Contractors and councils clear brush and tall grass on road banks, dykes and orchard edges where a driver on a seat could roll over. They need a tracked flail mower that a person steers by radio from safe ground. It travels on a small trailer, works in dust, rain and flying stones, and burns diesel, which the crews already carry.

The blades must stay off while the engine starts. They must lose their drive if the control that engages them breaks. One stop control on the machine must cut the travel drive and the engine.

We build small farm machinery. We have machining, tube, sheet-metal, welding and painting shops, and regular suppliers of castings, forgings, pressings, mouldings, hydraulics, gears, engines and electronics.

| Need | Target or limit |
|---|---|
| Cutting width | 1,000 mm |
| Cutting height, set by radio | from 30 mm or lower to 150 mm or higher |
| Slope, climbing and holding | 40% |
| Speed on the level | at least 5 km/h |
| Room on the trailer | 2,000 long, 1,350 wide, 1,100 mm high |
| Mass | 346 kg, the payload left on the trailer |
| Work between fills, at full load | 1.5 h |
| Brush leaning on the front | 500 N rearward |
| Electrics | 24 V, to suit the dealers' chargers; control box IP44 |
| Radio reach | 100 m |
| Volume | 200 a year |
| Works cost | €6,000 |

# The design

**What a metre of brush and a 40% bank ask**

I choose an air-cooled diesel of 8.6 kW at 3,000 rpm, which gives 27 N m. Its 5.5 L tank lasts 5.5 × 0.84 / (8.6 × 0.28) = 1.9 h at full load.

For traction I use the estimated mass as built, 387 kg, and not the 346 kg limit. A 40% slope with 10% rolling loss asks 0.464 × 387 × 9.81 = 1,760 N. The track's cords run 97 mm from the sprocket's axis, so each side needs 1,760 × 0.097 / 2 = 85 N m.

**Engine and head on one see-saw**

The cutting height must change while a belt drives the rotor. If the engine stays on the chassis and only the head swings, the distance between their pulleys changes by about 33 mm from 30 to 150 mm of cutting height. That leaves some 65 mm of slack. Swinging the head about its own drive shaft avoids this, but needs large hollow pivots round a spinning shaft. A hydraulic rotor motor also solves it, but it wastes engine power and adds a pump, a motor and a cooler.

So engine and head share one cradle, which rocks on two 25 mm pins in the chassis. No belt changes length, and the engine sits just behind the pivot. The price is a tail that dips when the head rises.

**Raising the head**

The rotor lies 660 mm ahead of the pivot. I allow 100 kg for the head: 100 × 9.81 × 0.66 = 650 N m. A 4 kN electric actuator hangs in a tower on the right wall and pushes the cradle's tail down, at least 225 mm from the pivot: 4,000 × 0.225 = 900 N m. Its screw locks itself, so it needs no brake. About 62 mm of stroke gives 15 degrees.

**Turning the tracks without oil**

Two hydrostatic drives would suit the slope, but they need pumps, coolers and proportional valves. The cost aim decides for two 24 V, 1,800 W brushless motors on bought size 63 worm reducers. Each gives 5.7 × 20 × 0.81 = 92 N m against the 85 needed, and 125 N m at peak. At 165 rpm the machine does 6 km/h. Spring-applied brakes of 4 N m on the motors hold it on the slope: they give 4 × 20 = 80 N m a side, and the slope asks 0.371 × 387 × 9.81 × 0.097 / 2 = 68. Brakes of 8 N m would give 160, twice what the controller allows in braking, and could pitch the machine onto its skids downhill.

An alternator of 28 V, 100 A feeds them through two 20 Ah batteries in series. Mean draw is about 1,300 W. Both motors at rated load take 172 A, so a long climb drains the batteries: 20 Ah / 72 A is 17 minutes at best.

**Holding the overhung sprockets**

With 1 kN of track tension and 1.3 kN of peak pull, a sprocket's shaft carries 3.3 kN, 50 mm outside its bearing. In a 25 mm C45 shaft that is 3,300 × 50.5 / 1,534 = 109 MPa in bending. It reverses at every turn, so fatigue at the shoulder and keyway has yet to be worked out. A cast housing outside each wall holds the bearing and centres the reducer. A 60 mm tube between the two reducers takes the overhung moment off the 4 mm walls; shims fill the gap that welding leaves.

Two 40 mm box tubes with a 4 mm wall run through the side walls to the track beams. If one tube carries a whole track's 1.9 kN, 120 mm outside the wall, it sees 1,900 × 120 / 5,540 = 41 MPa.

**Thirty-six blades in a metre**

Eighteen pairs of blades, each pair sweeping 75 mm at a pitch of 54 mm, leave no uncut strip. Tips run at a radius of 170 mm, or 53 m/s. A 0.17 kg blade pulls with 0.17 × 0.115 × 314² = 1.9 kN, so the pairs are staggered to cancel each other. The rotor is a welded tube, ground on its journals and balanced after welding. The blades are laser-cut 42CrMo4, bent and hardened.

**Letting the blades go**

A three-rib banded belt runs from the engine to a countershaft, and a second one outside the head drives the rotor at 1:1. Outside the head, the drive costs none of the metre of cut.

Pulleys turn 19 mm behind the faces of the belt covers. An air slot 16 mm wide would ask for 120 mm (ISO 13857), one of 6 mm asks for 10. So the slots are many and at most 6 mm wide, and the arrow on the guard is only sunk into the sheet.

A centrifugal clutch would engage as soon as the engine speeds up. Instead, a hand lever draws a roller into the first belt by cable, with about 340 N through a spring. If the cable parts, another spring pulls the roller away and the belt has 42 mm of slack. A switch at the lever lets the electric starter work only with the lever forward, blades off. The engine's recoil handle would bypass that switch, so its rope and handle are taken out.

**What 200 a year allows**

Press tools and dies don't pay at this volume. Structure is S235 and S355 plate, laser-cut, folded and welded, so bends keep simple radii and flanges stop short of the corners. Road wheels, idlers, sprockets and pulleys are sand-cast, since patterns are cheap and one pulley pattern serves three places; faces and bores get turning stock, the rest draft. Pins, spacers and shafts are turned. Powder coat covers the frame.

**Brush against the front**

A bar of 25 × 2 mm tube leans forward over the hood and pushes stems over. If one leg takes all 500 N at the top, 298 mm above its upper set bolt, the stress is 500 × 298 / 770 = 194 MPa, below the 235 MPa yield.

**Leads and stops**

The electric box has welded corner seams, a foam seal under its lid, and grommets that grip each lead. The receiver sits outside the steel. Leads to the cradle cross with slack. The stop button cuts the contactor, brakes, lift and fuel solenoid.

**Building and service**

Chassis and cradle are welded and coated first. Wheels, sprockets and gearmotors follow. The finished rotor is lifted through open slots in the head's end plates. The tower with its actuator is bolted to the right wall. The cradle, with engine and rotor fitted, is lowered in and pinned, then come tracks, batteries, box, cage, visor and push bar. Tracks are tensioned by one screw a side. The bolts of both end flails face inboard, so they can be drawn with the rotor in place.

**Check against the brief**

| Target | Verdict |
|---|---|
| Cut 1,000 mm | met in width: 17 × 54.4 + 75 = 1,000; the engine's power in brush is to be tested |
| Height 30 to 150 mm | met: about 20 to 197 |
| 40% slope | climbing not shown: 92 N m against 85 is 8% over, on an estimated mass and rolling loss, which must be measured before release; holding 80 against 68 by calculation; a long climb is limited by the batteries |
| 5 km/h | met: 6 |
| Trailer room | met: about 1,775 with the head down, 1,223 wide, 947 high |
| 346 kg | missed: about 387 estimated, 48 of it engine and 27 gearmotors; 41, and what the rotor brake and new belt covers add, must come out of frame, cage and head, and their strength be worked out again |
| 1.5 h | met: 1.9 by calculation |
| 500 N | met in the tube: 194 MPa; the set bolts' grip is to be tested |
| 24 V | met: two 12 V batteries in series, 24 V charging socket |
| IP44, 100 m radio | to be tested |
| Dust, rain, flying stones | not shown: hood and flaps need a thrown-object test, engine and drives a trial in dust and rain |
| Blades off at start | to be tested with the electric starter, the only one left: it works only with the lever forward |
| Blades off on cable failure; stop control | to be tested |
| €6,000 | not costed, and a priced parts list is due before release; bought worm drives, folded plate and shared castings serve it |

Weak spots I must still close:

- With the head raised, the cradle's tail clears the ground by only about 50 mm. Stopping the lift at 150 mm of cut would leave about 65; I have to ask you whether your banks and ramps allow that.
- A 40% climb tilts the engine by 22 degrees, and the raised head adds 15. Its maker must say whether the lubrication stands 37; if not, the lift has to be limited on slopes or the engine changed.
- Hard braking downhill can pitch the machine onto its skids. The controller limits braking to 80 N m a side, and the spring brakes, which fall in at a stop, give the same; the worm's friction adds to both. The balance with the head raised has to be worked out first; then stopping and holding are to be tested downhill.
- The rotor has no brake and coasts down. The countershaft needs a spring-applied one that grips when the lever goes forward or the stop button is pressed; its torque has to be worked out and the run-down time tested.
- The first belt isn't closed in at the countershaft. A gap of some 50 mm is left where it passes from one cover to the next, and a hand can also reach its pulley from the right, under the cover, and from the engine's side. The covers there have to be designed anew, so that they shut all three ways in, clear the roller's arm and still let the belt be changed.

The model that follows doesn't have the rotor brake and the new covers at the countershaft yet. Both hold up its release. So does the mass: until it is down to 346 kg, the machine must not ride on your trailer.

design.py (build123d, millimetres) builds the pieces and their assembly, and ends with product, the parts list, where each made piece names the folder of its shop programs. Part 1 of 5:

FILE: design.py
"""Tracked remote flail mower, 1000 mm cut. x is forward, y to the machine's left, z up.

Engine and cutting head ride on one cradle, which rocks on two pins in the tracked chassis.
"""
from functools import cache
from math import acos, atan2, cos, degrees, dist, hypot, radians, sin, sqrt, tan

from build123d import *


S235, S355, DC01, GALVANISED = "mild steel S235", "structural steel S355", "steel DC01", "galvanised steel DX51D"
TURNING, C45, IRON, DUCTILE = "free-cutting steel 11SMnPb30", "steel C45", "cast iron", "ductile iron"
BLADE_STEEL, SPRING_STEEL = "alloy steel 42CrMo4", "spring steel"

RIGHT, LEFT = SIDES = (-1, 1)
CLEAR = {3: 3.4, 4: 4.5, 5: 5.5, 6: 6.6, 8: 9, 10: 11, 12: 13.5, 14: 16, 16: 17.5, 20: 20.5}
PITCH = {3: 0.5, 4: 0.7, 5: 0.8, 6: 1, 8: 1.25, 10: 1.5, 12: 1.75, 14: 2, 16: 2, 20: 2.5}
HEXAGON = {6: (10, 4, 5.2, 7), 8: (13, 5.3, 6.8, 9.2), 10: (16, 6.4, 8.4, 11.4), 12: (18, 7.5, 10.8, 14.4),
           14: (21, 8.8, 12.8, 17), 16: (24, 10, 14.8, 19.6), 20: (30, 12.5, 18, 24)}  # flats, head, nut, lock nut
WASHER = {8: (8.4, 16, 1.6), 10: (10.5, 20, 2), 12: (13, 24, 2.5)}  # ISO 7089
HEAVY_WASHER = (17, 40, 6)  # DIN 7349 M16
CLINCH = {4: (5.4, 7.9, 2), 5: (6.4, 8.7, 2), 6: (8.7, 11, 4)}  # shank, body, height
SHAFT_D, KEY_W, KEY_H, KEY_L, KEY_SEAT, KEY_TOP = 25, 8, 7, 28, 8.5, 15.8  # DIN 6885 A 8 x 7 on a 25 shaft
SLIP = 0.03  # off a shaft that slides into its hub
PRESS, K5, BUSH_PRESS = 0.02, 0.01, 0.05  # interference of an outer ring, an inner ring and a bush

# Chassis
WALL_Y, WALL_T, WALL_REAR, WALL_FRONT, WALL_BOTTOM = 305, 4, -432, 660, 140
INSIDE_Y = WALL_Y - WALL_T
DECK_Z, DECK_Y, DECK_FRONT = 440, 400, 545
WALL_TOP = DECK_Z - 2 * WALL_T
SPARE_HOLES = [(392, 309), (474, 309), (556, 309), (392, 411), (474, 411)]
CROSS, CROSS_X = 40, (-190, 330)
CROSS_WALL, LIGHT_WALL = 4, 2.5  # of the two cross tubes, and of the front tube and the lift beam
CROSS_Z, NOTCH_R = WALL_BOTTOM + CROSS / 2, 2 * CROSS_WALL - 2
FRONT_TUBE_X = WALL_FRONT - CROSS / 2 - 2
GUSSET_T, GUSSET_H, KNEE_H = 5, 135, 75
REAR_T, REAR_BOTTOM = 2, 200
PIVOT, PIVOT_PIN_D, BOSS_D, BOSS_Y, CROSS_BOLT_Y, CROSS_HOLE = (290, 250), SHAFT_D - 0.1, 45, 257.5, 279, 8.5
BUSH_D, BUSH_L, BUSH_FLANGE, STAY_T = 32, 50, 2, 6
BOSS_DOUBLER_W, BOSS_DOUBLER_Z = 100, (-49, 40)
PIN_PROUD, PIN_FLATS, FLAT_L, FLAT_R, PULLER_THREAD = 12, 22, 8, 5, 20
BATTERY, BATTERY_AT, POST, TRAY_T, PAD_T = (181, 77, 167), (480, 262, 217), (75, -25, 6), 3, 3
STRAP_T, STRAP_W, STRAP_R, STRAP_PITCH = 2, 25, 4, 224
POST_THREAD, FUSE_BAR_T, FUSE_L = 10, 3, 45
CLIP_X, CLIP_Z, CLIP_BORE, CLIP_WALL, TIE_Y = (180, 30), 415, 11.4, 2, 150

# Running gear
TRACK_Y, TRACK_W, TREAD_H, CARCASS_T, CORD_DEPTH, LINKS = 425, 160, 16, 14, 5, 35
SPROCKET, SPROCKET_R, TEETH, TOOTH_R, TOOTH_ANGLE, SPROCKET_T = (-310, 279), 92, 9, 110, -10, 18
SPROCKET_HUB, SPROCKET_SEAT, RECESS_R, WINDOWS = -37, 3, 30, 5
WHEEL_R, WHEEL_W, WHEEL_GAP, WAIST_DRAFT, HUB_D = 75, 76, 52, 2, 64
WHEEL_RIM, RIM_EDGE, DISH_R, SEAT_FLOAT = 84, 1.5, 64, 0.5
WHEELS = [(5 + 285 * k, TREAD_H + CARCASS_T + WHEEL_R) for k in (-1, 0, 1)]
IDLER_R, IDLER_RIM, IDLER_W, IDLER_TRAVEL = 105, 20, 62, 40
IDLER = (485, TREAD_H + CARCASS_T + IDLER_R)
B6204, B6205 = (20, 28.6, 47, 14), (25, 33.6, 52, 15)  # bore, inner ring, outside, width
BEAM_W, BEAM_T, BEAM_TOP, BEAM_BOTTOM, BEAM_REAR, BEAM_FRONT, SLOT_W = 110, 4, 186, 66, -355, 543, 24
SPACER_D, SPACER_L = 28, (BEAM_W - WHEEL_W) / 2 - BEAM_T
FORK_T, FORK_W, YOKE_X, YOKE_T, LUG_T, STOP_X, SCREW_Z = 6, 100, 156, 12, 10, 78, 222
DOUBLER_T, DOUBLER_L = 6, 60
BEAM_Y, AXLE_L, IDLER_AXLE_L, AXLE_THREAD = TRACK_Y - BEAM_W / 2, 160, 150, 52  # ISO 4014 M20
SCREW_GROOVE, SHOULDER_R = -LUG_T - 0.2, 20
SLIDE_BUSH_L = (BEAM_W - FORK_W) / 2 + 0.5
SCREW_L, COLLAR_L, SCREW_TAIL, RELIEF_R, RELIEF_L = 176, 13, 15, 6.5, 5
CLIP_R, CLIP_T, CLIP_GROOVE = 5, 1.2, 1.25  # DIN 6799 10
HOUSING_L, HOUSING_FLANGE, HOUSING_SEAT, SPIGOT_D, REGISTER, SHAFT_COLLAR = 82, 10, 62, 60, 4, 8
GEAR_W, GEAR_CENTRES, GEAR_PCD, GEAR_RATIO = 112, 63, 95, 20  # size 63 worm reducer
GEAR_Y = INSIDE_Y - GEAR_W / 2
GEAR_FACE, BRIDGE_D, BRIDGE_WALL, BRIDGE_T, SHIM_T = 116, 60, 2, 6, 1.5
BRIDGE_Y = INSIDE_Y - GEAR_W - SHIM_T - BRIDGE_T
GEAR_NOSE, MOTOR_FLANGE, MOTOR_SPIGOT, MOTOR_SCREWS, MOTOR_SHAFT = 95, 110, 95, (92, 92), 19  # 110 mm motor frame
MOTOR_STACK = 170
GEAR_KEY_L, HUB_KEY_L = 80, 36
HUB_KEY_Y = TRACK_Y + SPROCKET_SEAT - 1 - HUB_KEY_L / 2
DRIVE_THREAD, DRIVE_PIN_Y, DRIVE_END_Y = TRACK_Y + SPROCKET_SEAT + 3, TRACK_Y + 25, TRACK_Y + 32

# Cradle, measured from the pivot as it lies when the skids are on the ground
TILT = 15
CRADLE_Y, CRADLE_T, CRADLE_REAR, CRADLE_TOP, BELLY_Z, BELLY_T = 200, 4, -345, 72, -55, 1.5
CRADLE_IN = CRADLE_Y - CRADLE_T
BED_Z, BED_T, BED_W = 20, 3, 300
CRANK, CRANK_H = (-50, 175), 155
TANK_CAP = (150, -15, 344)
ENGINE_FEET = [(x, y) for x in (-125, 125) for y in (-80, 40)]
ROTOR, BELT_CENTRES, GUARD_ANGLE = (660, -60), 383, 49
COUNTER = (ROTOR[0] - BELT_CENTRES * cos(radians(GUARD_ANGLE)), ROTOR[1] + BELT_CENTRES * sin(radians(GUARD_ANGLE)))
PULLEY_R, GROOVE_W, GROOVE_DEPTH, GROOVE_PITCH, GROOVE_EDGE, GROOVE_ANGLE = 68, 9.9, 11, 12, 10, 38  # ISO 4183 SPZ, datum 132
RIBS, RIB_DEPTH, BELT_BACK, SHAFT_END, END_THREAD = 3, 8, 3, 42, 26
GROOVES = [GROOVE_EDGE + k * GROOVE_PITCH for k in range(RIBS)]
ENGINE_GROOVES, PULLEY_W = [*GROOVES, GROOVES[-1] + 19], GROOVES[-1] + GROOVE_EDGE
END_WASHER_D, END_WASHER_T = 36, 6
INNER_PULLEY_Y, OUTER_PULLEY_Y, COUNTER_D, OVAL_PITCH = -182.5, -592, 30, 117  # UCFL206
PTO_Y = INNER_PULLEY_Y + ENGINE_GROOVES[-1] + GROOVE_EDGE
ALTERNATOR, ALTERNATOR_R, ALTERNATOR_EAR, ALTERNATOR_FOOT, BRACKET_Y, BRACKET_T = (-290, 125), 47, 88, 112, -105, 5
SHROUD_T, SHROUD_POSTS, POST_D, POST_L, POST_TAP = 1.5, [(-216, 140), (-220, 5), (-292, 5)], 16, 38, 14
SHROUD_Y = BRACKET_Y - BRACKET_T - POST_L
ROLLER_R, ROLLER_HUB = 62.5, 48
CLUTCH_PIVOT, ARM_L, ARM_ANGLE, CLUTCH_THROW, ARM_T, ARM_BORE = (340, 92), 160, 175, 26, 12, 18
CABLE_EAR, RETURN_EAR = 61, 34
PULL_D, PULL_WIRE, PULL_L = 20, 3.2, 56  # the spring on the clutch cable's end
KEEPER_D, KEEPER_L, KEEPER_GAP, KEEPER_ANGLES = 10, 57, 4, (100, 275)
ANCHOR, ANCHOR_T, ADJUSTER_L, ADJUSTER_OUT = (112, 33), 4, 32, 10
SPRING_PEG, PEG_D, PEG_L, PEG_NECK, PEG_GROOVE = (500, 135), 12, 35, 8, (22, 31.5)
SPRING_D, SPRING_WIRE, SPRING_COILS, SPRING_STRETCH, SPRING_Y = 24, 3.2, 38, 18, -171
ARM_Y = -CRADLE_IN + 0.5 + ARM_T
WIRE_Y, CLUTCH_SLEEVE_L = SPRING_Y + 4, ARM_T + 1
BELT_PLATE_T, BELT_PLATE_BOLTS = 2, [(-110, 60), (30, 60), (308, 200)]
VENT_X, VENT_Z, VENT_PITCH, VENT_COUNT = -30, 262, 23.5, 9
COVER_Y, COVER_W, COVER_T, COVER_POINTS = -140, 147, 2, [(120, 30), (78, 88), (-25, 94), (-88, 58)]
COVER_NOTCH = (36, 46)  # for the belt
LIFT_EYE, LIFT_BEAM_Z, LIFT_BEAM_Y, LIFT_LUG_T = (-250, -58), -100, (-290, -100), 6

# Head, measured from the rotor's axis
END_Y, END_T, END_R, ROTOR_SLOT, SQUARE_PITCH = 515, 5, 236, 40, 92  # UCF207
END_OUT = END_Y + END_T
HOOD_R, HOOD_T, HOOD_START, HOOD_STEP, HOOD_FOLDS, SKIRT_Z, SHELF_X = 228, 3, 21, 30, 6, -50, 258
LID_L, LID_W, LID_T, LID_BOLTS = 860, 100, 2, (-410, -137, 137, 410)
TUBE_D, TUBE_WALL, TUBE_Y, JOURNAL_D, STUB_END_Y = 89, 5, 499, 35, 568
PLUG_D, PLUG_L, PLUG_PRESS, STUB_COLLAR, STUB_NECK = 81, 30, 0.06, (84, 9), (38, 11)
WEIGHT_Y, WEIGHT_R, WEIGHT_T, WEIGHT_ARC = 484, 56, 6, 50
CUT, STATIONS, PIN_R, FLAIL_W, FLAIL_STEP = 1000, 18, 70, 75, 120
FLAIL_LUG_T, SLEEVE_D, SLEEVE_L = 6, 18, 11
BLADE_T, BLADE_W, BLADE_SHANK, BLADE_WING, BLADE_BEND, BLADE_R, BEVEL_ANGLE = 5, 40, 46, 52, 35, 15, 30
SLOT_COVER_T, RING_D, RING_WALL, RING_L = 3, 102, 4, 15
SKID_CENTRE, SKID_R, SKID_T, SKID_W, SKID_START, SKID_ARC = (-25, 112), 300, 6, 80, -15, 84
SKID_FLAT, SKID_KINK, KINK_R, SKID_TAIL = 12, 20, 40, 105
TAB_W, TAB_T, TAB_L, TAB_ANGLES, TAIL_TAB = 32, 6, 49, (-28, -57), 62
VISOR_Y, VISOR_T, VISOR_REAR, VISOR_FRONT, VISOR_LIP, CHEEK_H = 555, 2, 260, 354, 78, 30
VISOR_BOLT, SHELF_BOLTS, EAR_T = (243, 64), [(242, y) for y in (-400, 0, 400)], 4
FLAP_ROD, ROD_D, ROD_END, CLIP_Y, CLIP_HOLE = (338, 62), 8, 565, 558, 2.2
FLAPS, FLAP_PITCH, FLAP_W, FLAP_L, FLAP_T, FLAP_CORNER, FLAP_HANG = 10, 103.8, 101, 138, 1.5, 10, 4
CURL_R, CURL_ANGLE = 4.5, 280
HANGER_T, HANGER_GAPS = 2, (-3, -1, 1, 3)
RIB_Y, RIB_X, RIB_L, RIB_W, RIB_H, RIB_CORNER = 31, 80, 44, 5, 2.5, 2
BAR_FOOT, BAR_LEAN, BAR_D, BAR_WALL, BAR_H, BAR_R, RAILS = (107, 101), 30, 25, 2, 370, 65, (134, 252)
SOCKET_D, SOCKET_WALL, SOCKET_L, SET_BOLTS = 32, 3, 88, (22, 72)
BAR_Y = END_OUT + SOCKET_D / 2
RAIL_TUBE = (BAR_D, BAR_WALL, BAR_Y, BAR_D, 6)

# Belt guard, measured from the countershaft toward the rotor
GUARD_W, GUARD_T, GUARD_Y, BACK_Y, BACK_T = 188, 2, -655, -540, 5
GUARD_TABS, TAB_FOOT = [(137, 120), (296, 120), (324, -120)], 30
BACK_BOLTS = [*GUARD_TABS[1:], (265, 45), (265, -45)]
PETALS, PETAL_R, ARROW_R, ARROW_AT = 12, (34, 58), 55, (193, -24)
TENSIONER, JACK_Y, JACK_LUG, JACK_T, GUARD_NOTCH = (208, -40), -557, 130, 12, (152, 254)
TAKE_UP, JACK_L, POCKET_H, POCKET_SLOPE, POCKET_FOOT = (-45, 25), 180, 17, 28, 14
SHAFT_TUBE_D, SHAFT_TUBE_WALL, SHAFT_TUBE_Y = 60, 2, -246

# Tower and lift actuator
TOWER_X, TOWER_W, TOWER_Z, TOWER_T, TOWER_PIN = (24, 146), 90, (320, 720), 4, (64, 698)
TOWER_FOOT = 164
TOWER_BOLTS = [(42, 412), (90, 412), (90, 343), (122, TOWER_FOOT + 14)]
TOWER_SCREW = (-231, 639)
LIFT_Y, EYE_W, PIN_D, PIN_HEAD = -INSIDE_Y + TOWER_W / 2, 30, 12, 3
PIN_GRIPS = (TOWER_W - TOWER_T, EYE_W + 1 + 2 * LIFT_LUG_T)

# Cage and lights
CAGE_Y, CAGE_Z, CAGE_FEET, CAGE_LEAN, CAGE_D, CAGE_WALL, CAGE_R, CAGE_GAP = 370, 930, (-85, 518), 6, 32, 1.8, 80, 4
CAGE_TUBE_D, CAGE_TUBES, FOOT_D, FOOT_L, FOOT_THREAD = 30, (94, 385), 28, 40, 24
CAGE_TUBE = (CAGE_TUBE_D, CAGE_WALL, CAGE_Y, CAGE_D, 8)
LAMP_Y, LAMP_X, LAMP_TAB_T = 240, 412, 5
BEACON, BEACON_SCREWS, BEACON_THREAD = (212, -352), 60, 14

# Electric box
BOX_X, BOX_Y, BOX_T, BOX_TOP, BOX_RIDGE, BOX_SLOPE, LIP = (WALL_REAR, -157), 300, 1.2, 633, -295, 14, 18
BOX_BOLTS = [(x, y) for x in (-395, -195) for y in (-278, 278)]
LID_SCREW_Y, LID_SCREW_DROP = 200, 10
LID_GAP, RIM_GAP, SEAL_W, SEAL_T = 0.5, 2, 10, 3
SHIELD, SHIELD_AT, SHIELD_PITCH, SHIELD_T, SHIELD_STANDOFF = (300, 170), (-30, 555), (250, 90), 1.2, (5, 7.1, 10)
FLOOR_Z = WALL_TOP + BOX_T
DRIVERS, DRIVER_HOLES = [(-320, y) for y in (-195, 195)], (138, 70)
CONTACTOR, FUSE, CONTROL_FUSE, CHARGE_FUSE, BUS_BAR, FOOT_PITCH = (-240, 90), (-355, 90), (-355, 45), (-228, 30), (-228, -40), 70
BUS_STUDS = [(-20, -10), (0, -10), (20, -10), (-14, 10), (14, 10)]
BOARD, BOARD_AT, BOARD_T, STANDOFF_L = (100, 130), (-325, -45), 1.6, 10
BOARD_HOLES = [(x, y) for x in (-45, 45) for y in (-60, 0, 60)]
PLUG_X = 41
REAR_PLUGS = {"right driver": -48, "left driver": -36, "receiver": -24, "display": -13, "key": 11, "stop": 24, "charger": 36, "supply": 48}
FRONT_PLUGS = {"lift": -43, "lamps": -25, "beacon": -13, "contactor": 11, "right brake": 21, "left brake": 31, "engine": 46}
PLUGS = {name: (x, y) for x, row in ((-PLUG_X, REAR_PLUGS), (PLUG_X, FRONT_PLUGS)) for name, y in row.items()} | {"clutch": (8, 0)}
PANEL_Z, PANEL_X, PANEL_D, RECEIVER = 560, (-385, -340, -295, -250), 22.5, (-300, 490)
STOP_AT = (-120, 545)
FEED, HEAVY, LEAD, THIN = 11, 8, 6, 4  # across cables of 35 and 16 mm2, and the leads
GROMMETS = {"floor": (40, 10, (HEAVY, HEAVY, THIN, THIN, HEAVY)), "right": (50, 13, (LEAD, LEAD, FEED, THIN, THIN)),
            "left": (50, 13, (FEED, FEED, HEAVY, LEAD, FEED)), "side": (16, 0, (THIN,))}  # hole, radius of the leads' circle, leads
GROMMET_Z = 490
FLOOR_GROMMETS, FRONT_GROMMETS, SIDE_GROMMET = [(-212, s * 150) for s in SIDES], [(s * 255, GROMMET_Z) for s in SIDES], (-205, GROMMET_Z)

# Hand controls
CONSOLE_X, CONSOLE_Y, CONSOLE_TOP, CONSOLE_T, CONSOLE_STEP = (-328, -145), -385, 545, 3, (-172, 490)
CONSOLE_BOLTS = [(x, -358) for x in (-283, -205)]
LEVER, LEVER_LEAN, LEVER_T, LEVER_D, LEVER_ROOT, LEVER_L, LEVER_CRANK, LEVER_THROW = (-232, 472), 9, 5, 12, 48, 244, 46, 55
CRANK_LEAD, LEVER_BORE, LEVER_SPACER, LEVER_PLAY, KNOB_THREAD = 20, 14, 10, 0.3, 24
LATCH, LATCH_OPEN, LATCH_T, LATCH_L, LATCH_SEAT, WAVE_GAP = (-258, -344.5), 170, 3, 42, (46, 16), 0.5
LATCH_THROW, LATCH_STOP_R, STOP_PIN_D, STOP_PIN_L = 32, 20, 4, 8
SWITCH, SWITCH_D, SWITCH_L, SWITCH_TAB_X, SWITCH_TAB_T = (-214.5, 530), 12, 40, -205, 5
LEVER_Y = CONSOLE_Y + CONSOLE_T + LEVER_SPACER
ROD_Y = LEVER_Y + LEVER_T + LEVER_D / 2
THROTTLE, THROTTLE_EARS, QUADRANT_H, QUADRANT_RISE, QUADRANT_T = (-312, 497), 50, 80, 27, 2
TICKS = [((22, -33), (33, -33)), ((26, 0), (33, 0)), ((22, 33), (33, 33))]


# Plane geometry

def polar(r, angle, centre=(0, 0)):
    return centre[0] + r * cos(radians(angle)), centre[1] + r * sin(radians(angle))


def heading(a, b):
    return degrees(atan2(b[1] - a[1], b[0] - a[0]))


def turn_at(a, b, c):
    """How far the way a, b, c turns left at b."""
    return (heading(b, c) - heading(a, b) + 180) % 360 - 180


def rounded(corners):
    """A face through corners (x, y) or (x, y, radius)."""
    runs = []
    for a, b, c in zip(corners[-1:] + corners[:-1], corners, corners[1:] + corners[:1]):
        r, turn = (b[2] if len(b) > 2 else 0), turn_at(a, b, c)
        back = r * tan(radians(abs(turn) / 2))
        middle = polar(hypot(back, r) - r, heading(a, b) + turn / 2 + (90 if turn > 0 else -90), b)
        runs.append((polar(-back, heading(a, b), b), middle, polar(back, heading(b, c), b)))
    edges = [Edge.make_three_point_arc(*run) for run in runs if dist(run[0], run[2]) > 1e-6]
    edges += [Edge.make_line(p[2], q[0]) for p, q in zip(runs, runs[1:] + runs[:1]) if dist(p[2], q[0]) > 1e-6]
    return Face(Wire(edges))


def wrap(wheels, out=0):
    """The way of a belt round wheels (x, y, r), anticlockwise; one that bears on its back has a negative r."""
    normals = [heading(a, b) - degrees(acos((a[2] - b[2]) / dist(a[:2], b[:2]))) for a, b in zip(wheels, wheels[1:] + wheels[:1])]
    edges = []
    for k, wheel in enumerate(wheels):
        after, r = wheels[(k + 1) % len(wheels)], wheel[2] + out
        arc = (normals[k] - normals[k - 1]) % 360 - (360 if r < 0 else 0)
        edges.append(Edge.make_three_point_arc(*[polar(r, normals[k - 1] + arc * f, wheel) for f in (0, 0.5, 1)]))
        edges.append(Edge.make_line(polar(r, normals[k], wheel), polar(after[2] + out, normals[k], after)))
    return edges


class Outline(BaseSketchObject):
    """A closed sketch through corners (x, y) or (x, y, radius)."""

    def __init__(self, *corners, mode=Mode.ADD):
        super().__init__(rounded(list(corners)), mode=mode)


class Folded(BaseSketchObject):
    """The section of a folded sheet, which lies to the left of the way through the points; r is the inside radius."""

    def __init__(self, t, r, *points):
        near, far = [points[0]], [polar(t, heading(*points[:2]) + 90, points[0])]
        for a, b, c in zip(points, points[1:], points[2:]):
            turn = turn_at(a, b, c)
            near.append((*b, r + t * (turn > 0)))
            far.append((*polar(t / cos(radians(turn / 2)), heading(a, b) + turn / 2 + 90, b), r + t * (turn < 0)))
        super().__init__(rounded([*near, points[-1], polar(t, heading(*points[-2:]) + 90, points[-1]), *far[::-1]]))


class Hull(BaseSketchObject):
    """What a taut band round circles (x, y, r) encloses."""

    def __init__(self, *circles, out=0, mode=Mode.ADD):
        super().__init__(Face(Wire(wrap(list(circles), out))), mode=mode)


def holes(d, *centres):
    """Round holes in the sketch."""
    with Locations(*centres):
        Circle(d / 2, mode=Mode.SUBTRACT)


def bore(plane, d, depth, *centres):
    """Holes from the plane, against its normal."""
    for centre in centres:
        add(Solid.make_cylinder(d / 2, depth, Plane(plane.from_local_coords((*centre, 0)), z_dir=-plane.z_dir)), mode=Mode.SUBTRACT)


def turned(*corners, mode=Mode.ADD):
    """Revolves the half section (r, z) about z."""
    revolve(Plane.XZ * rounded(list(corners)), Axis.Z, mode=mode)


def flange(sheet, a, b, t, r, angle, *corners):
    """Folds a flange to the left of the edge a-b of a sheet that lies on that plane, and gives the flange's own plane.
    corners: its length, or its outline along the edge and away from the bend."""
    start, end = (sheet.from_local_coords((*p, 0)) for p in (a, b))
    edge, width = Plane(start, x_dir=end - start, z_dir=sheet.z_dir), dist(a, b)
    axis = Axis(edge.from_local_coords((0, 0, t + r if angle > 0 else -r)), edge.x_dir * (1 if angle > 0 else -1))
    revolve(Face(Wire.make_polygon([start, end, end + edge.z_dir * t, start + edge.z_dir * t])), axis, abs(angle))
    plane = Plane(axis.position + (start - axis.position).rotate(axis, abs(angle)), x_dir=edge.x_dir, z_dir=edge.z_dir.rotate(axis, abs(angle)))
    if len(corners) == 1:
        corners = (0, 0), (width, 0), (width, corners[0]), (0, corners[0])
    extrude(plane * rounded(list(corners)), t, dir=plane.z_dir)
    return plane


def key_seat(z, length=KEY_L):
    """The seat of a key in a shaft along z, on its +x side."""
    extrude(Plane((KEY_SEAT, 0, z), x_dir=(0, 0, 1), z_dir=(1, 0, 0)) * key_outline(length), KEY_H, dir=(1, 0, 0), mode=Mode.SUBTRACT)


def key_outline(length, r=KEY_W / 2):
    return rounded([(x * length / 2, y * KEY_W / 2, r) for x, y in ((-1, -1), (1, -1), (1, 1), (-1, 1))])


def keyway(z0, z1):
    """The keyway of a hub."""
    add(Solid.make_box(KEY_TOP, KEY_W, z1 - z0, Plane((0, -KEY_W / 2, z0))), mode=Mode.SUBTRACT)


def rod(start, way, d, length, mode=Mode.ADD):
    add(Solid.make_cylinder(d / 2, length, Plane(start, z_dir=way)), mode=mode)


def block(x, y, z, r=0, along=Axis.Z, mode=Mode.ADD):
    """A block between the limits, with its edges along one axis rounded; along=None rounds them all."""
    solid = Solid.make_box(x[1] - x[0], y[1] - y[0], z[1] - z[0], Plane((x[0], y[0], z[0])))
    add(solid.fillet(r, solid.edges().filter_by(along) if along else solid.edges()) if r else solid, mode=mode)


def across(y):
    """The upright plane at y, seen from the right: its sketches have x forward and y up, and extrude to the right."""
    return Plane.XZ.offset(-y)


# Places

def at(p, y, way=RIGHT):
    """At (x, z) = p and y, with the piece's z across the machine."""
    return Location(Plane((p[0], y, p[1]), x_dir=(1, 0, 0), z_dir=(0, way, 0)))


def plate(side, y, t, p=(0, 0)):
    """An upright plate on that side, with its inner face y from the middle."""
    return at(p, y + t if side == LEFT else -y)


def ahead(x, y, z, way=1):
    """With the piece's z along the machine."""
    return Location(Plane((x, y, z), x_dir=(0, way, 0), z_dir=(way, 0, 0)))


def down(x, y, z):
    return Pos(x, y, z) * Rot(180, 0, 0)


def spot(place, x=0, y=0, z=0):
    return [round(v, 3) for v in (place * Pos(x, y, z)).position]


def around(count, r, start=0):
    return [polar(r, start + 360 * k / count) for k in range(count)]


def corners_of(size, centre=(0, 0)):
    return [(centre[0] + i * size[0] / 2, centre[1] + j * size[1] / 2) for i in (-1, 1) for j in (-1, 1)]


CRADLE = Pos(PIVOT[0], 0, PIVOT[1]) * Rot(0, -TILT, 0)
ENGINE = CRADLE * Pos(CRANK[0], 0, CRANK[1])
HEAD = CRADLE * Pos(ROTOR[0], 0, ROTOR[1])
GUARD = CRADLE * Pos(COUNTER[0], 0, COUNTER[1]) * Rot(0, GUARD_ANGLE, 0)
BAR = HEAD * Pos(BAR_FOOT[0], 0, BAR_FOOT[1]) * Rot(0, BAR_LEAN, 0)
EYE = spot(CRADLE, LIFT_EYE[0], LIFT_Y, LIFT_EYE[1])[::2]
LIFT_L = dist(TOWER_PIN, EYE)
ACTUATOR = Pos(TOWER_PIN[0], LIFT_Y, TOWER_PIN[1]) * Rot(0, -90 - heading(TOWER_PIN, EYE), 0)
HOOD_POINTS = [polar(HOOD_R, HOOD_START + HOOD_STEP * k) for k in range(HOOD_FOLDS)]
SHELF_Z, SKIRT_X = HOOD_POINTS[0][1], HOOD_POINTS[-1][0]
LID = Rot(0, 90 - HOOD_START - 1.5 * HOOD_STEP, 0) * Pos(0, 0, HOOD_R * cos(radians(HOOD_STEP / 2)))
TRACK_WHEELS = [(*SPROCKET, SPROCKET_R), (*WHEELS[0], WHEEL_R), (*IDLER, IDLER_R)]
# Each three flails balance each other, and three threes, a step apart, cancel each other's couples.
# The left half mirrors the right, half a turn on, so that the tube doesn't bow at speed.
RIGHT_FLAILS = [FLAIL_STEP * (k + k // 3) for k in range(STATIONS // 2)]
FLAILS = [at((0, 0), (CUT - FLAIL_W) * (k / (STATIONS - 1) - 0.5)) * Rot(0, 0, angle) * Pos(PIN_R, 0)
          for k, angle in enumerate([*RIGHT_FLAILS, *(a + 180 for a in RIGHT_FLAILS[::-1])])]
SQUARE = corners_of((SQUARE_PITCH, SQUARE_PITCH))
OVAL = [polar(OVAL_PITCH / 2, a, COUNTER) for a in (0, 180)]
CAGE_TOP = [x + way * (CAGE_Z - DECK_Z) * tan(radians(CAGE_LEAN)) for x, way in zip(CAGE_FEET, (1, -1))]
HOOP_POINTS = [polar(CAGE_GAP, 90 - CAGE_LEAN, (CAGE_FEET[0], DECK_Z)), *((x, CAGE_Z) for x in CAGE_TOP),
               polar(CAGE_GAP, 90 + CAGE_LEAN, (CAGE_FEET[1], DECK_Z))]
STRAP_POINTS = [(s * x, z + STRAP_T / 2) for s in SIDES for x,
                z in ((STRAP_PITCH / 2 + 12, 0), (BATTERY[0] / 2 + 3, 0), (BATTERY[0] / 2 + 3, PAD_T + BATTERY[2]))[::-s]]
BAR_POINTS = [(-BAR_Y, 0), (-BAR_Y, BAR_H), (BAR_Y, BAR_H), (BAR_Y, 0)]
TAIL_WAY = SKID_START - SKID_ARC - 90 - SKID_KINK
BOX_REAR_TOP = BOX_TOP - (BOX_RIDGE - BOX_X[0]) * tan(radians(BOX_SLOPE))
LID_SCREWS = [ahead(x, y, z - LID_SCREW_DROP, way) for x, z, way in ((BOX_X[1], BOX_TOP, 1), (BOX_X[0], BOX_REAR_TOP, -1)) for y in (-LID_SCREW_Y, LID_SCREW_Y)]
FLOOR_SCREWS = [*(p for c in DRIVERS for p in corners_of(DRIVER_HOLES, c)), *((x + s * FOOT_PITCH / 2, y) for x, y in (CONTACTOR, FUSE, CONTROL_FUSE, CHARGE_FUSE, BUS_BAR) for s in SIDES)]
RECEIVER_SCREWS = [(RECEIVER[0] + s * FOOT_PITCH / 2, RECEIVER[1]) for s in SIDES]
STANDOFFS = [(BOARD_AT[0] + x, BOARD_AT[1] + y) for x, y in BOARD_HOLES]
BEACON_HOLES = [(BEACON[0] + s * BEACON_SCREWS / 2, BEACON[1]) for s in SIDES]
THROTTLE_HOLES = [(THROTTLE[0], THROTTLE[1] + s * THROTTLE_EARS / 2) for s in SIDES]
CLUTCH_CABLE = (CONSOLE_Y + 18, LEVER[1] + LEVER_CRANK - 2)
CRANK_EYE, LATCH_STOP = polar(LEVER_CRANK, 90 - CRANK_LEAD), polar(LATCH_STOP_R, 180, LATCH)
ARM_ROLLER, ARM_EARS = polar(ARM_L, ARM_ANGLE), [polar(r, CLUTCH_THROW / 2 - 90) for r in (CABLE_EAR, RETURN_EAR)]
CLUTCH_ROLLER, CABLE_PEG, RETURN_PEG = [(CLUTCH_PIVOT[0] + x, CLUTCH_PIVOT[1] + z) for x, z in (ARM_ROLLER, *ARM_EARS)]
SPRING_L = dist(RETURN_PEG, SPRING_PEG) + PEG_NECK + SPRING_WIRE
KEEPERS = [polar(PULLEY_R + BELT_BACK + KEEPER_GAP + KEEPER_D / 2, a, CRANK) for a in KEEPER_ANGLES]
SHIELD_HOLES = corners_of(SHIELD_PITCH, SHIELD_AT)


def on_head(p):
    """A point of the guard's plane in the head's."""
    return polar(p[1], 90 - GUARD_ANGLE, polar(p[0] - BELT_CENTRES, -GUARD_ANGLE))


def skid_way():
    """The skid's middle line: the ends and middles of its arc, flat, kink and tail."""
    r, end = SKID_R - SKID_T / 2, SKID_START - SKID_ARC
    arc = [polar(r, SKID_START - SKID_ARC * f, SKID_CENTRE) for f in (0, 0.5, 1)]
    centre = polar(-KINK_R, end, polar(SKID_FLAT, end - 90, arc[2]))
    kink = [polar(KINK_R, end - SKID_KINK * f, centre) for f in (0, 0.5, 1)]
    return arc, kink, polar(SKID_TAIL, TAIL_WAY, kink[2])


TAB_R = sqrt((SKID_R - SKID_T) ** 2 - (TAB_W / 2) ** 2) - TAB_L
SKID_TABS = [*((polar(TAB_R, a, SKID_CENTRE), a) for a in TAB_ANGLES),
             (polar(TAB_L + SKID_T / 2, TAIL_WAY - 90, polar(TAIL_TAB, TAIL_WAY, skid_way()[1][2])), TAIL_WAY + 90)]


# Standard parts

def hexagon(flats, z0, z1, hole=0):
    """A hexagon with chamfered corners."""
    r, edge = flats / sqrt(3), 0.062 * flats
    prism = Solid.extrude(Plane.XY.offset(z0) * rounded(around(6, r)), (0, 0, z1 - z0))
    blank = Solid.revolve(Plane.XZ * rounded([(hole / 2, z0), (flats / 2 - 0.05, z0), (r + 0.05, z0 + edge), (r + 0.05, z1 - edge),
                                              (flats / 2 - 0.05, z1), (hole / 2, z1)]), 360, Axis.Z)
    add(prism & blank)


def shank(d, length):
    turned((0, 0), (d / 2, 0), (d / 2, 0.6 - length), (d / 2 - 0.6, -length), (0, -length))


@cache
def make_bolt(d, length):
    with BuildPart() as p:
        hexagon(HEXAGON[d][0], 0, HEXAGON[d][1])
        shank(d, length)
    return p.part


@cache
def make_nut(d, lock=True):
    flats, _, high, locked = HEXAGON[d]
    with BuildPart() as p:
        hexagon(flats, 0, high, d)
        if lock:
            turned((d / 2, high), (0.47 * flats, high), (0.4 * flats, locked), (d / 2, locked))
    return p.part


@cache
def make_screw(d, length, head, high):
    """A button or pan head screw."""
    with BuildPart() as p:
        turned((0, 0), (head / 2, 0), (head / 2, 0.3 * high), (0.27 * head, high), (0, high))
        shank(d, length)
        extrude(Plane.XY.offset(high) * rounded(around(6, 0.36 * d)), 0.6 * high, dir=(0, 0, -1), mode=Mode.SUBTRACT)
    return p.part


@cache
def make_cap_screw(d, length):
    with BuildPart() as p:
        turned((0, 0), (1.625 * d / 2, 0), (1.625 * d / 2, d), (0, d))
        shank(d, length)
        extrude(Plane.XY.offset(d) * rounded(around(6, 0.433 * d)), d / 2, dir=(0, 0, -1), mode=Mode.SUBTRACT)
    return p.part


@cache
def make_set_screw():
    with BuildPart() as p:
        shank(6, 6)
        extrude(rounded(around(6, 1.73)), 3, dir=(0, 0, -1), mode=Mode.SUBTRACT)
    return p.part


@cache
def make_ring(inside, outside, length):
    """A washer or a length of tube."""
    with BuildPart() as p:
        with BuildSketch():
            Circle(outside / 2)
            holes(inside, (0, 0))
        extrude(amount=length)
    return p.part


def make_bearing_rings(bore_d, inner, outside, width):
    a, b, c, d = bore_d / 2, inner / 2, inner / 2 + 0.05, outside / 2
    with BuildPart() as inner_ring:
        turned((a, 0, 1), (b, 0), (b, width), (a, width, 1))
    with BuildPart() as outer_ring:
        turned((c, 0), (d, 0, 1), (d, width, 1), (c, width))
    return inner_ring.part, outer_ring.part


@cache
def make_clinch_nut(d):
    neck, body, high = CLINCH[d]
    with BuildPart() as p:
        turned((d / 2, -0.9), (neck / 2, -0.9), (neck / 2, 0), (body / 2, 0), (body / 2, high), (d / 2, high))
    return p.part


@cache
def make_e_clip():
    with BuildPart() as p:  # DIN 6799 10
        with BuildSketch():
            Circle(10)
            holes(10, (0, 0))
            Outline((0, -4.2), (12, -4.2), (12, 4.2), (0, 4.2), mode=Mode.SUBTRACT)
        extrude(amount=CLIP_T)
    return p.part


def make_circlip():
    with BuildPart() as p:  # DIN 472 52 x 2
        with BuildSketch():
            Circle(55 / 2)
            holes(46.5, (0, 0))
            Outline((0, -4), (30, -4), (30, 4), (0, 4), mode=Mode.SUBTRACT)
        extrude(amount=2)
    return p.part


def make_key(length=KEY_L, r=KEY_W / 2):
    """DIN 6885: form A has round ends, form B square ones."""
    with BuildPart() as p:
        extrude(Plane((KEY_SEAT, 0, 0), x_dir=(0, 0, 1), z_dir=(1, 0, 0)) * key_outline(length, r), KEY_H, dir=(1, 0, 0))
    return p.part


def make_castle_nut():
    with BuildPart() as p:  # DIN 935 M16
        hexagon(24, 0, 13, 16)
        turned((8, 13), (11, 13), (11, 19), (8, 19))
        with BuildSketch(Plane.XY.offset(13)):
            for angle in (30, 90, 150):
                Rectangle(30, 4.5, rotation=angle)
        extrude(amount=6, mode=Mode.SUBTRACT)
    return p.part


def make_spring_pin(length):
    z = length / 2
    with BuildPart() as p:  # ISO 8752, 4 across
        turned((1.2, -z), (1.7, -z), (2, 1 - z), (2, z - 1), (1.7, z), (1.2, z))
    return p.part


def make_r_clip():
    with BuildPart() as p:
        with BuildLine(Plane.XY) as wire:
            FilletPolyline((16, 0), (-20, 0), (-20, 11), (-9, 11), (-3, 5.05), (3, 5.05), (14, 9), radius=3)
        with BuildSketch(Plane.YZ.offset(16)):
            Circle(1)
        sweep(path=wire.line)
    return p.part


def make_bush():
    groove = -BUSH_L / 2
    with BuildPart() as p:
        turned((12.5, -BUSH_L), (BUSH_D / 2 - 0.5, -BUSH_L), (BUSH_D / 2, 1 - BUSH_L), (BUSH_D / 2, 0), (20, 0), (20, BUSH_FLANGE), (12.5, BUSH_FLANGE),
               (12.5, groove + 3), (13.5, groove + 2.5), (13.5, groove - 2.5), (12.5, groove - 3))
        bore(Plane.YZ.offset(BUSH_D / 2), 4, BUSH_D / 2, (0, groove))
    return p.part


def make_grease_nipple():
    with BuildPart() as p:  # DIN 71412 A M6
        hexagon(7, 0, 3)
        turned((0, 3), (2.3, 3), (2.3, 5.5), (3.25, 7.5), (2, 10), (0, 10))
        shank(6, 5.5)
    return p.part


def make_grommet(kind):
    """A closed rubber plug that grips each lead in a hole of its own."""
    d, circle, leads = GROMMETS[kind]
    r = d / 2
    with BuildPart() as p:
        turned((0, -BOX_T - 3), (r, -BOX_T - 3), (r + 1.5, -BOX_T), (r, -BOX_T), (r, 0), (r + 3, 0), (r + 3, 3, 1.5), (0, 3))
        for lead, centre in zip(leads, around(len(leads), circle)):
            bore(Plane.XY.offset(3), lead, BOX_T + 6, centre)
    return p.part


def make_square_tie():
    """Round the front tube, and the lead behind it."""
    c, r = CROSS / 2 - 2 * LIGHT_WALL, 2 * LIGHT_WALL
    circles = [(c, -c, r), (c, c, r), (-c, c, r), (-CROSS / 2 - FEED / 2, 0, FEED / 2), (-c, -c, r)]
    with BuildPart() as p:
        with BuildSketch():
            Hull(*circles, out=1.2)
            Hull(*circles, mode=Mode.SUBTRACT)
        extrude(amount=2.4, both=True)
    return p.part


def make_cable_clip():
    r = CLIP_BORE / 2
    with BuildPart() as p:
        with BuildSketch():
            Circle(r + CLIP_WALL)
            Outline((r, -18), (r + CLIP_WALL, -18), (r + CLIP_WALL, 0), (r, 0))
            holes(CLIP_BORE, (0, 0))
        extrude(amount=6, both=True)
    return p.part


def make_cable_tie(d):
    """Round a tube of diameter d, and the lead on its +x side."""
    with BuildPart() as p:
        with BuildSketch():
            Hull((0, 0, d / 2), (d / 2 + 4, 0, 4), out=1.2)
            Hull((0, 0, d / 2), (d / 2 + 4, 0, 4), mode=Mode.SUBTRACT)
        extrude(amount=2.4, both=True)
    return p.part


# Chassis

def side_wall(wall_holes, deck_holes):
    """The right wall with its deck folded outward."""
    notches = [q for x in CROSS_X for q in ((x - CROSS / 2 - 0.3, WALL_BOTTOM), (x - CROSS / 2 - 0.3, WALL_BOTTOM + CROSS, NOTCH_R),
                                            (x + CROSS / 2 + 0.3, WALL_BOTTOM + CROSS, NOTCH_R), (x + CROSS / 2 + 0.3, WALL_BOTTOM))]
    length, wide = DECK_FRONT - WALL_REAR, DECK_Y - WALL_Y - WALL_T
    with BuildPart() as p:
        with BuildSketch(across(-INSIDE_Y)):
            Outline((WALL_REAR, WALL_TOP), (WALL_REAR, REAR_BOTTOM - 5, 10), (WALL_REAR + 55, WALL_BOTTOM, 10), *notches, (WALL_FRONT, WALL_BOTTOM, 5),
                    (WALL_FRONT, 330, 20), (DECK_FRONT + 45, WALL_TOP - 15, 20), (DECK_FRONT, WALL_TOP - 15), (DECK_FRONT, WALL_TOP))
            holes(SPIGOT_D + 0.5, SPROCKET)
            holes(CLEAR[8], *(polar(GEAR_PCD / 2, a, SPROCKET) for a in (45, 135, 225, 315)), *SPARE_HOLES)
            holes(SHAFT_D + 1, PIVOT)
            if wall_holes:
                holes(CLEAR[10], *wall_holes)
        extrude(amount=WALL_T)
        flange(across(-INSIDE_Y), (WALL_REAR, WALL_TOP), (DECK_FRONT, WALL_TOP), WALL_T, WALL_T, 90,
               (0, 0), (length, 0), (length, wide, 10), (18, wide, 5), (0, wide - 25))
        for d, centres in [(CLEAR[10], [(x, -CAGE_Y) for x in CAGE_FEET]), *deck_holes]:
            bore(Plane.XY.offset(DECK_Z), d, WALL_T, *centres)
    return p.part


def make_right_wall():
    return side_wall(TOWER_BOLTS, [(CLEAR[8], CONSOLE_BOLTS), (CLEAR[6], BEACON_HOLES)])


def make_left_wall():
    return mirror(side_wall([], []), Plane.XZ)


def box_tube(length, wall):
    with BuildPart() as p:
        with BuildSketch():
            RectangleRounded(CROSS, CROSS, 2 * wall)
            RectangleRounded(CROSS - 2 * wall, CROSS - 2 * wall, wall, mode=Mode.SUBTRACT)
        extrude(amount=length / 2, both=True)
    return p.part


def make_cross_tube():
    with BuildPart() as p:
        add(box_tube(2 * TRACK_Y - BEAM_W, CROSS_WALL))
        bore(Plane.XZ.offset(CROSS / 2), 6, CROSS_WALL, (0, 0))  # vent and drain
    return p.part


def make_front_tube():
    with BuildPart() as p:
        add(box_tube(2 * INSIDE_Y, LIGHT_WALL))
        bore(Plane.XZ.offset(CROSS / 2), 6, LIGHT_WALL, (0, 0))  # vent and drain
    return p.part


def gusset(high):
    wide = BEAM_Y - WALL_Y
    with BuildPart() as p:
        with BuildSketch():
            Outline((0, 0), (wide, 0), (wide, 25, 10), (10, high, 3), (0, high))
        extrude(amount=GUSSET_T)
    return p.part


def make_gusset():
    return gusset(GUSSET_H)


def make_knee():
    """Under each end of the cross tubes; and on top of the front one, where the track's upper run clears it by 38."""
    return gusset(KNEE_H)


def make_rear_plate():
    with BuildPart() as p:
        with BuildSketch(across(0)):
            Folded(REAR_T, REAR_T, (BOX_X[1], WALL_TOP - 25), (BOX_X[1], WALL_TOP), (WALL_REAR, WALL_TOP), (WALL_REAR, REAR_BOTTOM))
        extrude(amount=INSIDE_Y, both=True)
        with BuildSketch(Plane.XY.offset(WALL_TOP)):
            with Locations((sum(BOX_X) / 2, 0)):
                RectangleRounded(220, 510, 15)
        extrude(amount=-REAR_T, mode=Mode.SUBTRACT)
        bore(Plane.XY.offset(WALL_TOP), CLEAR[8], REAR_T, *BOX_BOLTS)
    return p.part


def make_chassis_boss():
    length, r = INSIDE_Y - BOSS_Y, SHAFT_D / 2
    with BuildPart() as p:
        turned((r, 0.5), (r + 0.5, 0), (BOSS_D / 2 - 1, 0), (BOSS_D / 2, 1), (BOSS_D / 2, length), (r + 0.5, length), (r, length - 0.5))
        bore(Plane.XZ.offset(BOSS_D / 2), CROSS_HOLE, BOSS_D, (0, CROSS_BOLT_Y - BOSS_Y))
    return p.part


def make_boss_doubler():
    """Inside each wall and outside each cradle side. The boss is welded into it, and its rim spreads the overhung load."""
    low, top = BOSS_DOUBLER_Z
    with BuildPart() as p:
        with BuildSketch():
            with Locations((0, (low + top) / 2)):
                RectangleRounded(BOSS_DOUBLER_W, top - low, 15)
            holes(BOSS_D + 0.3, (0, 0))
        extrude(amount=DOUBLER_T)
    return p.part


def make_boss_stay():
    """It props the boss's inner end on the cross tube, so that the wall isn't bent."""
    x, foot, w = CROSS_X[1] - PIVOT[0], WALL_BOTTOM + CROSS - PIVOT[1], CROSS / 2 - 2 * CROSS_WALL
    with BuildPart() as p:
        with BuildSketch():
            Outline((-16, 0), (-16, -34, 10), (x - w, foot), (x + w, foot), (x + w, foot + 20, 10), (28, 0))
            holes(BOSS_D, (0, 0))
        extrude(amount=STAY_T)
    return p.part


def make_pivot_pin():
    """Its end stands out of the wall, with flats that lie as the cross hole does, and a thread for a puller."""
    length, r, flat = WALL_Y + PIN_PROUD - CRADLE_Y, PIVOT_PIN_D / 2, PIN_FLATS / 2
    with BuildPart() as p:
        turned((0, 0), (r - 1, 0), (r, 2), (r, length - 1), (r - 1, length), (0, length))
        bore(Plane.XZ.offset(r), CROSS_HOLE, 2 * r, (0, CROSS_BOLT_Y - CRADLE_Y))
        bore(Plane.XY.offset(length), 10, PULLER_THREAD, (0, 0))
        with BuildSketch(Plane.XZ):
            with Locations(*((s * (flat + FLAT_R), length) for s in SIDES)):
                SlotCenterToCenter(2 * FLAT_L, 2 * FLAT_R, rotation=90)
        extrude(amount=r, both=True, mode=Mode.SUBTRACT)
    return p.part


def make_battery_tray():
    """Its lip is short, so that the cradle's boss passes on its way in."""
    outer, half = INSIDE_Y - BATTERY_AT[1], STRAP_PITCH / 2 + 14
    with BuildPart() as p:
        block((-half, half), (TRAY_T - outer, outer), (-TRAY_T, 0))
        flange(Plane.XY.offset(-TRAY_T), (45, TRAY_T - outer), (-45, TRAY_T - outer), TRAY_T, TRAY_T, 90, 25)
        bore(Plane.XY, CLEAR[6], TRAY_T, (-STRAP_PITCH / 2, 0), (STRAP_PITCH / 2, 0))
    return p.part


def make_battery_strap():
    with BuildPart() as p:
        with BuildLine() as way:
            FilletPolyline(*STRAP_POINTS, radius=STRAP_R)
        with BuildSketch(Plane((*STRAP_POINTS[0], 0), x_dir=(0, 1, 0), z_dir=(1, 0, 0))):
            Rectangle(STRAP_T, STRAP_W)
        sweep(path=way.line)
        bore(across(0), CLEAR[6], STRAP_T, (-STRAP_PITCH / 2, 0), (STRAP_PITCH / 2, 0))
    return p.part


def make_battery_pad():
    """As the strap squeezes it, from 5 mm."""
    with BuildPart() as p:
        block((-BATTERY[0] / 2, BATTERY[0] / 2), (-34, 34), (0, PAD_T))
    return p.part


def make_battery():
    x, y, z = BATTERY
    with BuildPart() as p:
        block((-x / 2, x / 2), (-y / 2, y / 2), (0, z), 4, Axis.X)
        for s in SIDES:
            rod((s * POST[0], POST[1], z), (0, 0, 1), 12, POST[2])
        bore(Plane.XY.offset(z + POST[2]), 6, POST_THREAD, *((s * POST[0], POST[1]) for s in SIDES))
    return p.part


def make_terminal_fuse():
    """Its bar is screwed to the plus post, and the fuse lies behind the battery."""
    with BuildPart() as p:
        block((-20, 7), (-7, 7), (0, FUSE_BAR_T))
        block((-FUSE_L, -20), (-14, 8), (0, 22), 3)
        bore(Plane.XY.offset(FUSE_BAR_T), CLEAR[6], FUSE_BAR_T, (0, 0))
    return p.part


# Running gear

def make_track_beam():
    w, shoulder = BEAM_W / 2, BEAM_TOP - 2 * BEAM_T - 2
    with BuildPart() as p:
        with BuildSketch(Plane.YZ):
            Folded(BEAM_T, BEAM_T, (w, BEAM_BOTTOM), (w, BEAM_TOP), (-w, BEAM_TOP), (-w, BEAM_BOTTOM))
        extrude(amount=BEAM_FRONT, both=True)
        with BuildSketch(across(0)):
            Outline((BEAM_REAR, BEAM_TOP), (BEAM_REAR, shoulder), (BEAM_REAR + 55, BEAM_BOTTOM, 10), (BEAM_FRONT, BEAM_BOTTOM, 16), (BEAM_FRONT, BEAM_TOP))
            holes(CLEAR[20], *WHEELS)
            with Locations((BEAM_FRONT, IDLER[1])):
                SlotCenterToCenter(2 * (BEAM_FRONT - IDLER[0] + IDLER_TRAVEL + 12), SLOT_W, mode=Mode.SUBTRACT)
        extrude(amount=w, both=True, mode=Mode.INTERSECT)
        with BuildSketch(Plane.XY.offset(BEAM_TOP)):
            with Locations((BEAM_REAR, 0)):
                RectangleRounded(250, 64, 10)
            with Locations((BEAM_FRONT, 0)):
                RectangleRounded(400, 64, 10)
                RectangleRounded(2 * (BEAM_FRONT - YOKE_X + IDLER_TRAVEL + 4), 38, 3)
        extrude(amount=-BEAM_T, mode=Mode.SUBTRACT)
    return p.part


def make_stop_lug():
    with BuildPart() as p:
        with BuildSketch():
            Outline((-28, BEAM_TOP - SCREW_Z), (28, BEAM_TOP - SCREW_Z), (16, 18, 12), (-16, 18, 12))
            holes(PIN_D + 0.5, (0, 0))
        extrude(amount=LUG_T)
    return p.part


def make_beam_doubler():
    """Under the stop lug: it takes the track's tension across to the beam's legs."""
    with BuildPart() as p:
        with BuildSketch():
            RectangleRounded(DOUBLER_L, BEAM_W - 4 * BEAM_T, 3)
        extrude(amount=DOUBLER_T)
    return p.part

def make_leg_doubler():
    """On the beam's inner leg: it carries the front road wheel's bolt to the cross tube, which lies in its notch."""
    x, w, low, top = CROSS_X[1], CROSS / 2 + 0.3, BEAM_BOTTOM + 6, BEAM_TOP - 10
    rear = WHEELS[2][0] - 28
    with BuildPart() as p:
        with BuildSketch():
            Outline((rear, low, 15), (x + w, low, 15), (x + 70, WALL_BOTTOM, 15), (x + 70, top, 10), (x + w, top), (x + w, WALL_BOTTOM, NOTCH_R),
                    (x - w, WALL_BOTTOM, NOTCH_R), (x - w, top), (rear, top, 15))
            holes(CLEAR[20], WHEELS[2])
        extrude(amount=DOUBLER_T)
    return p.part


def make_beam_rib():
    """It closes the beam's section at the rear cross tube."""
    w, top, low = BEAM_W / 2 - BEAM_T, BEAM_TOP - BEAM_T, BEAM_BOTTOM + 9
    with BuildPart() as p:
        with BuildSketch():
            Outline((-w, low), (8 - w, low), (0, low + 45, 25), (w - 8, low), (w, low), (w, top - 8), (w - 8, top), (8 - w, top), (-w, top - 8))
        extrude(amount=BEAM_T / 2, both=True)
    return p.part


def make_fork_bar():
    rear = YOKE_X - IDLER[0]
    with BuildPart() as p:
        with BuildSketch():
            Outline((rear, -14), (-45, -14, 20), (-25, -22, 20), (22, -22, 15), (22, 24, 15), (rear, 24))
            holes(CLEAR[20], (0, 0))
        extrude(amount=FORK_T)
    return p.part


def make_fork_yoke():
    """Its shoulders slide under the beam's top, and take the screw's tilting moment."""
    w, low, shoulder = FORK_W / 2 - FORK_T, IDLER[1] - SCREW_Z - 14, BEAM_TOP - BEAM_T - 0.8 - SCREW_Z
    with BuildPart() as p:
        with BuildSketch():
            Outline((-w, low), (w, low), (w, shoulder, 3), (18, shoulder, 1), (18, 18, 12), (-18, 18, 12), (-18, shoulder, 1), (-w, shoulder, 3))
            holes(CLEAR[16], (0, 0))
        extrude(amount=YOKE_T)
    return p.part


def make_tension_screw():
    groove, r = SCREW_GROOVE, PIN_D / 2
    with BuildPart() as p:
        turned((0, -SCREW_TAIL), (r - 0.5, -SCREW_TAIL), (r, 0.5 - SCREW_TAIL), (r, groove - CLIP_GROOVE), (CLIP_R, groove - CLIP_GROOVE),
               (CLIP_R, groove), (r, groove),
               (r, COLLAR_L), (RELIEF_R, COLLAR_L), (RELIEF_R, COLLAR_L + RELIEF_L), (8, COLLAR_L + RELIEF_L), (8, SCREW_L - 1.5), (6.5, SCREW_L), (0, SCREW_L))
        with BuildSketch():
            RegularPolygon(12, 6, major_radius=False)
        extrude(amount=COLLAR_L)
    return p.part


def wheel_bore(width):
    """Two 6204 seats. One outer ring lies on its shoulder; the other seat is deeper, so that the bolt doesn't load the balls."""
    r, z = (B6204[2] - PRESS) / 2, width / 2
    near, far = ([(r + 0.7, s * z), (r, s * (z - 0.7)), (r, s * (z - deep)), (SHOULDER_R, s * (z - deep))]
                 for s, deep in ((1, B6204[3]), (-1, B6204[3] + SEAT_FLOAT)))
    turned((0, z), *near, *far[::-1], (0, -z), mode=Mode.SUBTRACT)


def make_road_wheel():
    z, rim, gap, e = WHEEL_W / 2, WHEEL_RIM / 2, WHEEL_GAP / 2, RIM_EDGE
    half = [(DISH_R, z), (DISH_R + rim - z, rim), (WHEEL_R - e, rim), (WHEEL_R, rim - e), (WHEEL_R, gap + e), (WHEEL_R - e, gap),
            (HUB_D / 2, gap - WAIST_DRAFT, 6)]
    with BuildPart() as p:
        turned((0, z), *half, *[(q[0], -q[1], *q[2:]) for q in half[::-1]], (0, -z))
        wheel_bore(WHEEL_W)
    return p.part


def window(inner, outer, span, r):
    """A window between two spokes."""
    return [(*polar(inner, -span * 0.6), r), (*polar(outer, -span), r), (*polar(outer / cos(radians(span)) - 2, 0), outer * 0.7),
            (*polar(outer, span), r), (*polar(inner, span * 0.6), r)]


def cast_windows(corners, depth, start):
    """Windows through a web, drafted both ways from its middle."""
    for k in range(WINDOWS):
        for way in (1, -1):
            face = Rot(0, 0, start + 360 * k / WINDOWS) * rounded(corners)
            extrude(face, depth, dir=(0, 0, way), taper=-3, mode=Mode.SUBTRACT)


def idler_casting(stock=0):
    z, rim = IDLER_W / 2 + stock, IDLER_RIM / 2
    half = [(HUB_D / 2 - 1, z), (HUB_D / 2, 4, 4), (IDLER_R - 20, 4, 3), (IDLER_R - 17, rim, 2), (IDLER_R + stock - 0.4 * bool(stock), rim)]
    with BuildPart() as p:
        turned((0, z), *half, *[(IDLER_R + stock, 0)] * bool(stock), *[(q[0], -q[1], *q[2:]) for q in half[::-1]], (0, -z))
        cast_windows(window(44, 77, 27, 8), 4, 0)
    return p.part


def make_idler():
    with BuildPart() as p:
        add(idler_casting())
        wheel_bore(IDLER_W)
    return p.part


@cache
def make_spacer(inside, outside, length):
    a, b = inside / 2, outside / 2
    with BuildPart() as p:
        turned((a, 0), (b - 0.4, 0), (b, 0.4), (b, length - 0.4), (b - 0.4, length), (a, length))
    return p.part


def make_wheel_spacer():
    return make_spacer(CLEAR[20], SPACER_D, SPACER_L)


def make_wheel_sleeve():
    return make_spacer(CLEAR[20], SPACER_D, WHEEL_W - 2 * B6204[3])


def make_idler_sleeve():
    return make_spacer(CLEAR[20], SPACER_D, IDLER_W - 2 * B6204[3])
